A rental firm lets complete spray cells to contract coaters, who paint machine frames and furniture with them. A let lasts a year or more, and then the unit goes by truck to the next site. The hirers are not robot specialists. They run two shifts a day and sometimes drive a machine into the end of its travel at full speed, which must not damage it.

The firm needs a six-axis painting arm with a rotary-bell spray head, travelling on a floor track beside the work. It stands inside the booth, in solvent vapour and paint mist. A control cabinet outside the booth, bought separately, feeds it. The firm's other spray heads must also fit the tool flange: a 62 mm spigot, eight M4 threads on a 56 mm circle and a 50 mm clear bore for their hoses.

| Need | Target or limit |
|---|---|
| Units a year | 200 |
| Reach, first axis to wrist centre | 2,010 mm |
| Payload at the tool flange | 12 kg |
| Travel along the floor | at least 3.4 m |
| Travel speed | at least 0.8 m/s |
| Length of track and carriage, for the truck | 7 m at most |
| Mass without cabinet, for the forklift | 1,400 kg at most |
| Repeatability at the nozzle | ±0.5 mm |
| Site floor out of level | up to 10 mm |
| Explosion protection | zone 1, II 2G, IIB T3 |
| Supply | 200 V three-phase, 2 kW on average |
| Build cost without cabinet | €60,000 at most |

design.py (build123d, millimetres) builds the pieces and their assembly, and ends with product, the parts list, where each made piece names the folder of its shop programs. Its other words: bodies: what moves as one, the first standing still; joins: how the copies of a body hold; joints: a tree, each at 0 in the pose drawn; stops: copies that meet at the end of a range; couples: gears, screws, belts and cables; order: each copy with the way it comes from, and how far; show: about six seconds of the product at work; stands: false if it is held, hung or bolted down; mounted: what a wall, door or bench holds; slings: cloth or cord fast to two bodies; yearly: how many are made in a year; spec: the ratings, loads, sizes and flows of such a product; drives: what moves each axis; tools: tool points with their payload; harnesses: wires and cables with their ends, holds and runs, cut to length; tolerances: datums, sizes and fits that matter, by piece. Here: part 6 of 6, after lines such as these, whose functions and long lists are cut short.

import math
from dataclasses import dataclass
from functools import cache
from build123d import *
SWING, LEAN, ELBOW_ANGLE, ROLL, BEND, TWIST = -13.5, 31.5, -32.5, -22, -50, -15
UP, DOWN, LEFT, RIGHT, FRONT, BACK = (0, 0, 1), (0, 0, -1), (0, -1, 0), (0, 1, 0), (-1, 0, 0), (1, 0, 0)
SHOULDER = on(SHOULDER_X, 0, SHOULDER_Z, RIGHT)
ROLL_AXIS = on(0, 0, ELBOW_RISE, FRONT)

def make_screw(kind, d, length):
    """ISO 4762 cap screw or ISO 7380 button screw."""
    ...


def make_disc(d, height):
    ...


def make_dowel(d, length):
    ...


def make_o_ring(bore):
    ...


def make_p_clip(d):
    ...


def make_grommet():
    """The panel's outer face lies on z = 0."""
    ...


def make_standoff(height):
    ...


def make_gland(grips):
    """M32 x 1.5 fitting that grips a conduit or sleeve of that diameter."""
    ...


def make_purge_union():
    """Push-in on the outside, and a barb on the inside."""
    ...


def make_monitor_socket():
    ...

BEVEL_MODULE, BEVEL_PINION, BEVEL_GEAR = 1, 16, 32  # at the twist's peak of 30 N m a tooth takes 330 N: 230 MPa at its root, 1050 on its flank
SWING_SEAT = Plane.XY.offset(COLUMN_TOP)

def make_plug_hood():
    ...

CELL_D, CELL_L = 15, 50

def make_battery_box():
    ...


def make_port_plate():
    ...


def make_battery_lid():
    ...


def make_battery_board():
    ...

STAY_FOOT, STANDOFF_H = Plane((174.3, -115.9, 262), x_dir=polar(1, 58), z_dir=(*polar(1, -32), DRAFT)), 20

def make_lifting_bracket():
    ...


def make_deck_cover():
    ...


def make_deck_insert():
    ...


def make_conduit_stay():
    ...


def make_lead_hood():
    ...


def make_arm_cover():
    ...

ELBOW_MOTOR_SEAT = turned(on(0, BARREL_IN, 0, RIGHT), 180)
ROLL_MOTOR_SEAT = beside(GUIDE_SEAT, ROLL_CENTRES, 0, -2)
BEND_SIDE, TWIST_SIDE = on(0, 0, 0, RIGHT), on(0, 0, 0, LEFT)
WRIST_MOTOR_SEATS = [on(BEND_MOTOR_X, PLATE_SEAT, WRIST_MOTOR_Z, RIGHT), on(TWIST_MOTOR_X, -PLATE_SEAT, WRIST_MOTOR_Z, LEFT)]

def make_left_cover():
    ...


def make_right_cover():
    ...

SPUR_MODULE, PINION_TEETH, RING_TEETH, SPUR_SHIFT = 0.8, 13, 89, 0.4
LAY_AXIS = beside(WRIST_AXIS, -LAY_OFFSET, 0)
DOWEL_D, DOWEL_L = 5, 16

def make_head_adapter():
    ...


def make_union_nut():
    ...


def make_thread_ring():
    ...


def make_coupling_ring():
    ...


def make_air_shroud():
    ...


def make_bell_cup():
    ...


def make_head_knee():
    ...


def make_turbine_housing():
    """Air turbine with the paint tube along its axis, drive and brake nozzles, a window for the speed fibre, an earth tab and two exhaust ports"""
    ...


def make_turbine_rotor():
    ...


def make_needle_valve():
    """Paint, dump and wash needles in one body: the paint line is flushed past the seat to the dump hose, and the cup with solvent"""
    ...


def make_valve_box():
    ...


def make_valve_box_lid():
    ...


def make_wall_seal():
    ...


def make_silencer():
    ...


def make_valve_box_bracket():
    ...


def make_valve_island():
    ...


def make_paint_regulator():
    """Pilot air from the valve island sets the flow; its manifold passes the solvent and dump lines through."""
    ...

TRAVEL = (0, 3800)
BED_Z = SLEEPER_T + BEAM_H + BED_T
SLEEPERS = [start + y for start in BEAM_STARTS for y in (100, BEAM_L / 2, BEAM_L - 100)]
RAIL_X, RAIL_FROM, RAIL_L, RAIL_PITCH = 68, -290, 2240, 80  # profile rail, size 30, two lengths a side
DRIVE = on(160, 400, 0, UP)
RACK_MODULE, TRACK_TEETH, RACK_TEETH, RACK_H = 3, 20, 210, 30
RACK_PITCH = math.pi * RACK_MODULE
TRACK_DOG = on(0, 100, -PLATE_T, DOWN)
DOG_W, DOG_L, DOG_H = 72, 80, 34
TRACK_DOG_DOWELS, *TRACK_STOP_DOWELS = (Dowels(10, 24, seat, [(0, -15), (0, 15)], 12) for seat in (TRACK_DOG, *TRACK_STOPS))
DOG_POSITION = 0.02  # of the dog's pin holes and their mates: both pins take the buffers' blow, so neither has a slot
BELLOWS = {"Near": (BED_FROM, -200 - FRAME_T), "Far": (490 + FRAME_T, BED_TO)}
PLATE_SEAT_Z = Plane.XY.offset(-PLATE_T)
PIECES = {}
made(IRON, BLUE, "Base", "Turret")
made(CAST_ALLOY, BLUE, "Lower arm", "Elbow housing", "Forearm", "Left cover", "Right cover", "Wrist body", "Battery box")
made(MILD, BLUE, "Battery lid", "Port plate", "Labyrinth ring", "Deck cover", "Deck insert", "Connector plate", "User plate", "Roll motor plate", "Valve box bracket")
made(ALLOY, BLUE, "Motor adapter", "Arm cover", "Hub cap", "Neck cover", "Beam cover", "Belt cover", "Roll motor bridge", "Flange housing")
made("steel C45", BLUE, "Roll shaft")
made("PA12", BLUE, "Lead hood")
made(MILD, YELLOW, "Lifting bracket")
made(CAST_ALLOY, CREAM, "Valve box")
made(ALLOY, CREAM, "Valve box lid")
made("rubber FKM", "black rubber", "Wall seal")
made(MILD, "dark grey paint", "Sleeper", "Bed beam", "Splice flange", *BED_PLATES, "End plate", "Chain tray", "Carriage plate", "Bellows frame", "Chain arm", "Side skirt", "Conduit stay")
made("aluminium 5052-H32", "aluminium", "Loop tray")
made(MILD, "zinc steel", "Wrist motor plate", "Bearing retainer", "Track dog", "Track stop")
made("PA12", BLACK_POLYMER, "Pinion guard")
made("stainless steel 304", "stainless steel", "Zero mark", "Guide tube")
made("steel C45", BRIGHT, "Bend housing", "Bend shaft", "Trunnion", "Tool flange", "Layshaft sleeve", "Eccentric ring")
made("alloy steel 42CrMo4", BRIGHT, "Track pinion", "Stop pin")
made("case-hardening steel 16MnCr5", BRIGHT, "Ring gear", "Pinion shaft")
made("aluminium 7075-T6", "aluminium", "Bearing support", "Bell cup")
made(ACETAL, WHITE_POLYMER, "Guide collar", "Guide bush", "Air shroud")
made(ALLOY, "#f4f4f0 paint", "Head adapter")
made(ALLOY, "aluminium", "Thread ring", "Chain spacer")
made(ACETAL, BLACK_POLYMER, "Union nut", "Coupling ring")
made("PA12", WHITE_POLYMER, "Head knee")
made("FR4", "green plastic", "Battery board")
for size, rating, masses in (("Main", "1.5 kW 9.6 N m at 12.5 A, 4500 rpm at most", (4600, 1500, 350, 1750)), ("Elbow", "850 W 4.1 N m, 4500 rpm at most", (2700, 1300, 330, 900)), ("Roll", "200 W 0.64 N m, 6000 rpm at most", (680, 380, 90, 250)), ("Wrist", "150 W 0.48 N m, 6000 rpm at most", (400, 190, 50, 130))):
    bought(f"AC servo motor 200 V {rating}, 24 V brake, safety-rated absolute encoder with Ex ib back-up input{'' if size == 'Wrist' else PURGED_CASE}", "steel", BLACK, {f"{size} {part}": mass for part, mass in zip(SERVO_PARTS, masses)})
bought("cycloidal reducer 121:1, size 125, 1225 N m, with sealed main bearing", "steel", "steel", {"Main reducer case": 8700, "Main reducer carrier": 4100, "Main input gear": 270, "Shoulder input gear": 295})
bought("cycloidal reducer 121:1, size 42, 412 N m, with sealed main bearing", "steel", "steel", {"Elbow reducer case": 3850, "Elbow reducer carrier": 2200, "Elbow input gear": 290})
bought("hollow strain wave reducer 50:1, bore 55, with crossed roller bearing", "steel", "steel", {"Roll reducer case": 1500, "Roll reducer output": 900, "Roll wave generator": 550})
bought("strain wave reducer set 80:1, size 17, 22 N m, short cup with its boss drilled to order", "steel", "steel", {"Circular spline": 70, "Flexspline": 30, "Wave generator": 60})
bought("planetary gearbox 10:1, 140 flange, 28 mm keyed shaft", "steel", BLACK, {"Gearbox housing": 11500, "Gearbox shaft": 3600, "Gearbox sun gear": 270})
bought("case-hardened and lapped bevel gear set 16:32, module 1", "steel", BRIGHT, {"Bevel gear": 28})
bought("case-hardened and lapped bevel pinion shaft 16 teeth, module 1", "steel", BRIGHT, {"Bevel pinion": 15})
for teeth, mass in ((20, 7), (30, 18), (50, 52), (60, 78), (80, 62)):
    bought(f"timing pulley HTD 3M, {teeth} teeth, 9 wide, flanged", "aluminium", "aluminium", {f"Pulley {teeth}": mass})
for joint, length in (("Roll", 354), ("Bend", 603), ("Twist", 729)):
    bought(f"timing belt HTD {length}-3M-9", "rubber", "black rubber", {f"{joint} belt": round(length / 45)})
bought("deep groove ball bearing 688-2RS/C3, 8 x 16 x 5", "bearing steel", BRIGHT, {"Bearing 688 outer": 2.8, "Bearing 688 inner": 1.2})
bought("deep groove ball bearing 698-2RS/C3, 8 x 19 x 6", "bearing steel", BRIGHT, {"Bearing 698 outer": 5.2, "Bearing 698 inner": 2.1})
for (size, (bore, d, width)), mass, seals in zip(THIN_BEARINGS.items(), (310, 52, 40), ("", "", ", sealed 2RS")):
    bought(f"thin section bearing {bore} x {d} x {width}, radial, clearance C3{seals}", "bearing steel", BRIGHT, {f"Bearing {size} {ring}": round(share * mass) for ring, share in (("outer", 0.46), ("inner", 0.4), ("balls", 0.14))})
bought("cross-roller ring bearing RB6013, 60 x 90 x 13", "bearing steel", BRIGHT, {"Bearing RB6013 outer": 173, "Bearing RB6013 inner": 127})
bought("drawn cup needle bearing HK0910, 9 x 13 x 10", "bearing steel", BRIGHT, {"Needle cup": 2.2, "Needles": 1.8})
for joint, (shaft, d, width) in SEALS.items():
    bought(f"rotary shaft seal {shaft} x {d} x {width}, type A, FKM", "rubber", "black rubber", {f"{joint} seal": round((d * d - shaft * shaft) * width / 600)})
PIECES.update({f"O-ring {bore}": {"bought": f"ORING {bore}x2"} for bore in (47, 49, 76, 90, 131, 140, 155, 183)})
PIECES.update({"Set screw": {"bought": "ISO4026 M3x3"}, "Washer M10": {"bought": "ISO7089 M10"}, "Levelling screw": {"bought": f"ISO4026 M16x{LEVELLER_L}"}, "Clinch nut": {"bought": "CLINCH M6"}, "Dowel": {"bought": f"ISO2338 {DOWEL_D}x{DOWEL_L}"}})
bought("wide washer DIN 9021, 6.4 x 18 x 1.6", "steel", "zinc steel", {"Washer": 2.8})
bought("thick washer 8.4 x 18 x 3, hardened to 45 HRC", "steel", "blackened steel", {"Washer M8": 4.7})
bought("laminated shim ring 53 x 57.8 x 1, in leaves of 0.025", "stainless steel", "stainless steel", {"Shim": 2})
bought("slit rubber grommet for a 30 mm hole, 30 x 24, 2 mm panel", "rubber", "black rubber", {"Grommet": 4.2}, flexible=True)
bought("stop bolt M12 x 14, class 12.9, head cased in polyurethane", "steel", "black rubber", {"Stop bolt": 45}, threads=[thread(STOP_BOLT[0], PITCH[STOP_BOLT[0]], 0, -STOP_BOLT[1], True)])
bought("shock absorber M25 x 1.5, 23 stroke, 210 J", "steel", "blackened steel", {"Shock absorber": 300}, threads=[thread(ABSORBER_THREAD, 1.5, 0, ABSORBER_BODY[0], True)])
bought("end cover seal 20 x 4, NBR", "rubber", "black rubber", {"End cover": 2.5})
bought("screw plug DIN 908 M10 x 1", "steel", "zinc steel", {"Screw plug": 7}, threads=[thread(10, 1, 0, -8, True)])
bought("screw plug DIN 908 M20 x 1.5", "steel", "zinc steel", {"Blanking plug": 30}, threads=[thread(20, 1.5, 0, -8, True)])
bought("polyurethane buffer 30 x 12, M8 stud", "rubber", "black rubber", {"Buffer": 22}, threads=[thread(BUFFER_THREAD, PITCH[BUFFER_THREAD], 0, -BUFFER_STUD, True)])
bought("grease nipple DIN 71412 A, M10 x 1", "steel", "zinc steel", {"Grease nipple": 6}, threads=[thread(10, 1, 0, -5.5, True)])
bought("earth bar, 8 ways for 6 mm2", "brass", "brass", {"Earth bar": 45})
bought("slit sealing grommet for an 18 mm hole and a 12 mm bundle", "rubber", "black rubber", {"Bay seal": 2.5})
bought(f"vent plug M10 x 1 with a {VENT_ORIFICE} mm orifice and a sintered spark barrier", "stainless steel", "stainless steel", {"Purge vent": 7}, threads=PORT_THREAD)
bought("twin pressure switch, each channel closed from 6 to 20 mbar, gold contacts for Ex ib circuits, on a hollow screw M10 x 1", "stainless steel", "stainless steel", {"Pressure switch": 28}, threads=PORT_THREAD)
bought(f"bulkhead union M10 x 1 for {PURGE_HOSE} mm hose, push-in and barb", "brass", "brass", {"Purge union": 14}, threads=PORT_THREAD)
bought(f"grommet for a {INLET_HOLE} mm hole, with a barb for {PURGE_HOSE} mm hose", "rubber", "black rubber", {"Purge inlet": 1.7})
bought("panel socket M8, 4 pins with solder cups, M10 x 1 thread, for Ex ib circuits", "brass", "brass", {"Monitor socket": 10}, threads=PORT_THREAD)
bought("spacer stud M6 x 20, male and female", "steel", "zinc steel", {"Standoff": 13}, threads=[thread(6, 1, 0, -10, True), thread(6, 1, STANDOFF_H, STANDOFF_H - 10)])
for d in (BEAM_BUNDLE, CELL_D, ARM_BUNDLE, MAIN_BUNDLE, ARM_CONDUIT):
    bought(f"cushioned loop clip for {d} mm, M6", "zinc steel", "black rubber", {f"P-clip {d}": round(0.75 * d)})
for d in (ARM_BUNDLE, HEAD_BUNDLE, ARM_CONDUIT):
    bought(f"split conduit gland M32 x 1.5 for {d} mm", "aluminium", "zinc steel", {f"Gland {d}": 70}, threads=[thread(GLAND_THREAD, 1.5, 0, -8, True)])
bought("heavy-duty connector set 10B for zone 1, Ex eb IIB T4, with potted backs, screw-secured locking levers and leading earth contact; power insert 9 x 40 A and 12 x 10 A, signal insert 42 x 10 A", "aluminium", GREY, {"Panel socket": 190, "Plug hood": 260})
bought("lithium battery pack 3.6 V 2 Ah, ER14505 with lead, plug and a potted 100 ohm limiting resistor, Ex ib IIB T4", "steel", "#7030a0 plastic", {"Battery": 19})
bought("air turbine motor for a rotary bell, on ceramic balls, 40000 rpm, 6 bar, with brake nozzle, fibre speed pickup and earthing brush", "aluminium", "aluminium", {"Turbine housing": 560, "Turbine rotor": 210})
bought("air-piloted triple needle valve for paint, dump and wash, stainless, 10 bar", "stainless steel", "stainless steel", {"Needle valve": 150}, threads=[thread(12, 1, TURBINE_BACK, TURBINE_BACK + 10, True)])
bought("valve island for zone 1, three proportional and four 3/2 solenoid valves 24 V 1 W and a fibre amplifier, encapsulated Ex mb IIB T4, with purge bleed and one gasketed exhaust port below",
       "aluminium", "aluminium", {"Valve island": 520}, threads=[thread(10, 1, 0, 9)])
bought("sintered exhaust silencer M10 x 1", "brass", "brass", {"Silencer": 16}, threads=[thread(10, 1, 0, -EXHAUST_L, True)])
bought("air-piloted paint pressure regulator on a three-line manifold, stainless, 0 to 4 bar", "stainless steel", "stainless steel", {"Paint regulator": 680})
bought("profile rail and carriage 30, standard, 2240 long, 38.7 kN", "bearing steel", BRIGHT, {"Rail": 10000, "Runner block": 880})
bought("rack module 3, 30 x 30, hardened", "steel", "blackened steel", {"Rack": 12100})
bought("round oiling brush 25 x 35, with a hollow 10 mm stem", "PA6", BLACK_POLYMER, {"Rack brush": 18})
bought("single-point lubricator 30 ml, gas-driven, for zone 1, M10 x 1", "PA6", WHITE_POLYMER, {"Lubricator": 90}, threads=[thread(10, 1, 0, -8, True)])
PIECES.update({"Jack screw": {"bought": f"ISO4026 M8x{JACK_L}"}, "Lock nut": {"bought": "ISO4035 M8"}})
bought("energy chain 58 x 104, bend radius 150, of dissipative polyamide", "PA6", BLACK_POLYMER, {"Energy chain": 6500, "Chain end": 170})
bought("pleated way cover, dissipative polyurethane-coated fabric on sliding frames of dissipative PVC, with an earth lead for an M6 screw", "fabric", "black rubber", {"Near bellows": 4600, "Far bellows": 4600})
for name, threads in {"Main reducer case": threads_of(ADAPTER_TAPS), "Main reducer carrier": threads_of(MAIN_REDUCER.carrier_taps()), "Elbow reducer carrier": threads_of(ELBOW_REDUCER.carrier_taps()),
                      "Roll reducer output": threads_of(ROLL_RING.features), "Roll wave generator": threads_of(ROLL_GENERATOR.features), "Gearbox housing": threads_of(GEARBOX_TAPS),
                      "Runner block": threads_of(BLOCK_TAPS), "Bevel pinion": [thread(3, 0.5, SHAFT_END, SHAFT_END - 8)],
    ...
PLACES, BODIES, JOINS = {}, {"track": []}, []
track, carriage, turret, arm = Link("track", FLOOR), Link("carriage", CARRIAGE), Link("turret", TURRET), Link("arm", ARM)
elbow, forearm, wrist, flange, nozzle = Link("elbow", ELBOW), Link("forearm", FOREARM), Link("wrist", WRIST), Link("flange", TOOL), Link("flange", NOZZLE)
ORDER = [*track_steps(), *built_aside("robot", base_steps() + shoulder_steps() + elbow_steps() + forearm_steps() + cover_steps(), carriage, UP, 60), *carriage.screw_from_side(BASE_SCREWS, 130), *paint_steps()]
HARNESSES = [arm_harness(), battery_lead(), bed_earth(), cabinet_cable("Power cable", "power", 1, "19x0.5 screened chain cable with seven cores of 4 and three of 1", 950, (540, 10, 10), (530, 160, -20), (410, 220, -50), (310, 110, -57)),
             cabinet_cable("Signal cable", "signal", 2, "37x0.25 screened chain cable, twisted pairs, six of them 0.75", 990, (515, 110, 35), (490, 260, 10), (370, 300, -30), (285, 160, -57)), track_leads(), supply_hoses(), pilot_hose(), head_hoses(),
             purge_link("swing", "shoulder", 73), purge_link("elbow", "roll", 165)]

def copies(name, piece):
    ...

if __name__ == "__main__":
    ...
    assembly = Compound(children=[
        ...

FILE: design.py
        *copies("Arm cover", make_arm_cover()),  # Arm cover
        *copies("P-clip 15", make_p_clip(15)),  # P-clip 15
        *copies("Battery", make_disc(CELL_D, CELL_L)),  # Battery
        *copies("Battery box", make_battery_box()),  # Battery box
        *copies("Battery board", make_battery_board()),  # Battery board
        *copies("Battery lid", make_battery_lid()),  # Battery lid
        *copies("Port plate", make_port_plate()),  # Port plate
        *copies("Purge union", make_purge_union()),  # Purge union
        *copies("Monitor socket", make_monitor_socket()),  # Monitor socket
        *copies("Deck cover", make_deck_cover()),  # Deck cover
        *copies("Deck insert", make_deck_insert()),  # Deck insert
        *copies("Grommet", make_grommet()),  # Grommet
        *copies("Lead hood", make_lead_hood()),  # Lead hood
        *copies("Lifting bracket", make_lifting_bracket()),  # Lifting bracket
        *copies("Left cover", make_left_cover()),  # Left cover
        *copies("Right cover", make_right_cover()),  # Right cover
        *copies("Head adapter", make_head_adapter()),  # Head adapter
        *copies("Union nut", make_union_nut()),  # Union nut
        *copies("Head knee", make_head_knee()),  # Head knee
        *copies("Thread ring", make_thread_ring()),  # Thread ring
        *copies("Turbine housing", make_turbine_housing()),  # Turbine housing
        *copies("Turbine rotor", make_turbine_rotor()),  # Turbine rotor
        *copies("Needle valve", make_needle_valve()),  # Needle valve
        *copies("O-ring 76", make_o_ring(76)),  # O-ring 76
        *copies("O-ring 49", make_o_ring(49)),  # O-ring 49
        *copies("Plug hood", make_plug_hood()),  # Plug hood
        *copies("P-clip 35", make_p_clip(35)),  # P-clip 35
        *copies("Standoff", make_standoff(STANDOFF_H)),  # Standoff
        *copies("Conduit stay", make_conduit_stay()),  # Conduit stay
        *copies("Valve box bracket", make_valve_box_bracket()),  # Valve box bracket
        *copies("Valve box", make_valve_box()),  # Valve box
        *copies("Gland 35", make_gland(35)),  # Gland 35
        *copies("Gland 22", make_gland(22)),  # Gland 22
        *copies("Valve island", make_valve_island()),  # Valve island
        *copies("Wall seal", make_wall_seal()),  # Wall seal
        *copies("Silencer", make_silencer()),  # Silencer
        *copies("Paint regulator", make_paint_regulator()),  # Paint regulator
        *copies("Dowel", make_dowel(DOWEL_D, DOWEL_L)),  # Dowel
        *copies("Coupling ring", make_coupling_ring()),  # Coupling ring
        *copies("Air shroud", make_air_shroud()),  # Air shroud
        *copies("Bell cup", make_bell_cup()),  # Bell cup
        *copies("Valve box lid", make_valve_box_lid()),  # Valve box lid
        *copies("Dowel 4x10", make_dowel(4, 10)),  # Dowel 4x10
        *copies("Dowel 6x16", make_dowel(6, 16)),  # Dowel 6x16
        *copies("Dowel 10x24", make_dowel(10, 24)),  # Dowel 10x24
        *copies("Dowel 12x30", make_dowel(12, 30)),  # Dowel 12x30
        *copies("Button screw M3x8", make_screw("Button screw", 3, 8)),  # Button screw M3x8
        *copies("Button screw M3x10", make_screw("Button screw", 3, 10)),  # Button screw M3x10
        *copies("Button screw M4x8", make_screw("Button screw", 4, 8)),  # Button screw M4x8
        *copies("Button screw M4x10", make_screw("Button screw", 4, 10)),  # Button screw M4x10
        *copies("Button screw M4x12", make_screw("Button screw", 4, 12)),  # Button screw M4x12
        *copies("Button screw M5x12", make_screw("Button screw", 5, 12)),  # Button screw M5x12
        *copies("Button screw M6x10", make_screw("Button screw", 6, 10)),  # Button screw M6x10
        *copies("Button screw M6x16", make_screw("Button screw", 6, 16)),  # Button screw M6x16
        *copies("Cap screw M3x8", make_screw("Cap screw", 3, 8)),  # Cap screw M3x8
        *copies("Cap screw M3x12", make_screw("Cap screw", 3, 12)),  # Cap screw M3x12
        *copies("Cap screw M4x8", make_screw("Cap screw", 4, 8)),  # Cap screw M4x8
        *copies("Cap screw M4x10", make_screw("Cap screw", 4, 10)),  # Cap screw M4x10
        *copies("Cap screw M4x12", make_screw("Cap screw", 4, 12)),  # Cap screw M4x12
        *copies("Cap screw M4x25", make_screw("Cap screw", 4, 25)),  # Cap screw M4x25
        *copies("Cap screw M4x70", make_screw("Cap screw", 4, 70)),  # Cap screw M4x70
        *copies("Cap screw M5x12", make_screw("Cap screw", 5, 12)),  # Cap screw M5x12
        *copies("Cap screw M5x16", make_screw("Cap screw", 5, 16)),  # Cap screw M5x16
        *copies("Cap screw M5x20", make_screw("Cap screw", 5, 20)),  # Cap screw M5x20
        *copies("Cap screw M6x10", make_screw("Cap screw", 6, 10)),  # Cap screw M6x10
        *copies("Cap screw M6x12", make_screw("Cap screw", 6, 12)),  # Cap screw M6x12
        *copies("Cap screw M6x16", make_screw("Cap screw", 6, 16)),  # Cap screw M6x16
        *copies("Cap screw M6x20", make_screw("Cap screw", 6, 20)),  # Cap screw M6x20
        *copies("Cap screw M6x30", make_screw("Cap screw", 6, 30)),  # Cap screw M6x30
        *copies("Cap screw M6x40", make_screw("Cap screw", 6, 40)),  # Cap screw M6x40
        *copies("Cap screw M6x60", make_screw("Cap screw", 6, 60)),  # Cap screw M6x60
        *copies("Cap screw M6x70", make_screw("Cap screw", 6, 70)),  # Cap screw M6x70
        *copies("Cap screw M6x80", make_screw("Cap screw", 6, 80)),  # Cap screw M6x80
        *copies("Cap screw M8x25", make_screw("Cap screw", 8, 25)),  # Cap screw M8x25
        *copies("Cap screw M8x35", make_screw("Cap screw", 8, 35)),  # Cap screw M8x35
        *copies("Cap screw M8x40", make_screw("Cap screw", 8, 40)),  # Cap screw M8x40
        *copies("Cap screw M10x20", make_screw("Cap screw", 10, 20)),  # Cap screw M10x20
        *copies("Cap screw M10x30", make_screw("Cap screw", 10, 30)),  # Cap screw M10x30
        *copies("Cap screw M10x40", make_screw("Cap screw", 10, 40)),  # Cap screw M10x40
        *copies("Cap screw M12x40", make_screw("Cap screw", 12, 40)),  # Cap screw M12x40
        *copies("Cap screw M16x45", make_screw("Cap screw", 16, 45)),  # Cap screw M16x45
    ])


def hinge(name, base, link, way, span=None, drawn=0):
    joint = {"name": name, "type": "hinge", "on": base.body, "moves": link.body, "at": link.point(0, 0, 0), "axis": link.way(way)}
    return joint | ({"range": [end - drawn for end in span]} if span else {})


def spindle(name, link, seat):
    return hinge(name, link, link.within(seat, name), UP)


def geared(follows, drive, ratio, *between, **more):
    return {"follows": follows, "drive": drive, "ratio": ratio, "between": list(between), **more}


def belted(joint, *between):
    return {"follows": f"{joint} rotor", "drive": f"{joint} input", "between": list(between), "belt": f"{joint.title()} belt-1"}


def servo_drive(joint, size, number, rated, peak, speed, **more):
    return {"joint": joint, "by": [f"{size} stator-{number}", f"{size} rotor-{number}"], "rated": rated, "peak": peak, "speed": speed, "brake": True, **more}


def pin_holes(holes, face):
    """The drawing's note for reamed holes: the seating face is datum A, the first hole B."""
    middles = [list(hole.plane.offset(-hole.reamed / 2).origin) for hole in holes]
    return {"general": "ISO 2768-mK", "datums": [face, middles[0]], "features": [{"at": at, "size": "H7", "position": DOG_POSITION} for at in middles]}


product = {
    "name": "Six-axis spraying robot on a floor track",
    "yearly": 200,
    "pieces": PIECES,
    "bodies": BODIES,
    "joins": JOINS,
    "joints": [
        {"name": "track", "type": "slide", "on": "track", "moves": "carriage", "at": [RAIL_X, 0, BED_Z], "axis": list(RIGHT), "range": list(TRAVEL)},
        hinge("swing", carriage, turret, UP, (-170, 170), SWING),
        hinge("shoulder", turret, arm, RIGHT, (-155, 90), LEAN),
        hinge("elbow", arm, elbow, RIGHT, (-85, 150), ELBOW_ANGLE),
        hinge("roll", elbow, forearm, BACK, (-150, 150), ROLL),
        hinge("bend", forearm, wrist, RIGHT, (-135, 135), BEND),
        hinge("twist", wrist, flange, UP, (-210, 210), TWIST),
        spindle("bell", nozzle, Plane.XY),
        spindle("track pinion", carriage, DRIVE), spindle("track rotor", carriage, DRIVE),
        spindle("swing rotor", turret, SWING_SEAT), spindle("shoulder rotor", turret, SHOULDER), spindle("elbow rotor", elbow, ELBOW_MOTOR_SEAT),
        spindle("roll input", elbow, ROLL_AXIS), spindle("roll rotor", elbow, ROLL_MOTOR_SEAT),
        spindle("bend input", forearm, BEND_SIDE), spindle("bend rotor", forearm, WRIST_MOTOR_SEATS[0]),
        spindle("layshaft", wrist, LAY_AXIS), spindle("twist input", wrist, TWIST_SIDE), spindle("twist rotor", forearm, WRIST_MOTOR_SEATS[1]),
    ],
    "stops": [{"joint": "track", "at": end, "between": ["Track dog-1", f"Shock absorber-{2 * k + 1}"]} for k, end in enumerate(TRAVEL)],
    "couples": [
        geared("track pinion", "track", 360 / (RACK_PITCH * TRACK_TEETH), "Track pinion-1", "Rack-1"),
        geared("track rotor", "track pinion", 10, "Gearbox sun gear-1", "Gearbox shaft-1", unit=True),
        geared("swing rotor", "swing", -121, "Main input gear-1", "Main reducer case-1", unit=True),
        geared("shoulder rotor", "shoulder", -120, "Shoulder input gear-1", "Main reducer case-2", unit=True),
        geared("elbow rotor", "elbow", -121, "Elbow input gear-1", "Elbow reducer case-1", unit=True),
        geared("roll input", "roll", 50, "Roll wave generator-1", "Roll reducer output-1", unit=True),
        belted("roll", "Pulley 50-1", "Pulley 80-1"),
        geared("bend input", "bend", -80, "Wave generator-1", "Flexspline-1", unit=True),
        belted("bend", "Pulley 30-2", "Pulley 30-1"),
        geared("layshaft", "twist", -RING_TEETH / PINION_TEETH, "Pinion shaft-1", "Ring gear-1"),
        # The twist input turns on the bend axis, so bending alone also turns its motor; the couples leave that share out
        geared("twist input", "layshaft", -BEVEL_GEAR / BEVEL_PINION, "Bevel pinion-1", "Bevel gear-1"),
        belted("twist", "Pulley 20-1", "Pulley 60-1"),
    ],
    # Rated: motor x ratio x efficiency, or the reducer's rating if that is less. At full reach with 12 kg the shoulder holds 845 N m and the elbow 325;
    # their peaks bring them to full speed in half a second or less. Full speed is for short moves: rated torque holds without end up to each motor's rated power.
    "drives": [
        servo_drive("track", "Main", 1, 2860, 5000, 1000),  # the cabinet caps the push, which could reach 7500, for the buffers' sake
        servo_drive("swing", "Main", 2, 920, 1960, 197),
        servo_drive("shoulder", "Main", 3, 920, 1960, 190),
        servo_drive("elbow", "Elbow", 1, 390, 1000, 210),
        servo_drive("roll", "Roll", 1, 38, 110, 410),
        servo_drive("bend", "Wrist", 1, 22, 43, 410),
        servo_drive("twist", "Wrist", 2, 12, 30, 610, **{"with": "bend"}),
        {"joint": "bell", "by": ["Turbine housing-1", "Turbine rotor-1"], "rated": 0.03, "peak": 0.06, "speed": 240000},
    ],
    "tools": [{"on": "Tool flange-1", "at": flange.point(0, 0, 0), "payload_kg": 12}],
    "slings": [[f"{end} bellows-1", "track", "carriage"] for end in BELLOWS],
    "harnesses": HARNESSES,
    "order": ORDER,
    "tolerances": {"Track dog": pin_holes(TRACK_DOG_DOWELS.sockets(TRACK_DOG), [DOG_W / 4, 0, 0]),
                   "Carriage plate": pin_holes(TRACK_DOG_DOWELS.seats(PLATE_SEAT_Z), [DOG_W / 4, TRACK_DOG.origin.Y, 0])},
    "show": [
        {"move": {"swing": 25, "shoulder": -50, "elbow": 20, "bend": 20, "twist": -80, "bell": 720}, "seconds": 1.4},
        {"move": {"track": 600, "swing": 10, "roll": 40, "twist": 135, "bell": 2160}, "seconds": 1.6},
        {"move": {"shoulder": -68, "elbow": 42, "bend": -10, "bell": 2880}, "seconds": 0.8},
        {"move": {"track": 0, "swing": 30, "roll": -10, "twist": -20, "bell": 4320}, "seconds": 1.6},
        {"move": {"swing": 0, "shoulder": 0, "elbow": 0, "roll": 0, "bend": 0, "twist": 0, "bell": 5040}, "seconds": 1.4},
    ],
    "spec": {"grams": 1168000, "volts": 200, "watts": 2000,
             "ex": "designed for zone 1 as II 2G Ex eb ib mb pxb IIB T3 Gb, subject to type examination"},
    "stands": False,
    "mounted": [f"Sleeper-{k + 1}" for k in range(len(SLEEPERS))],
}
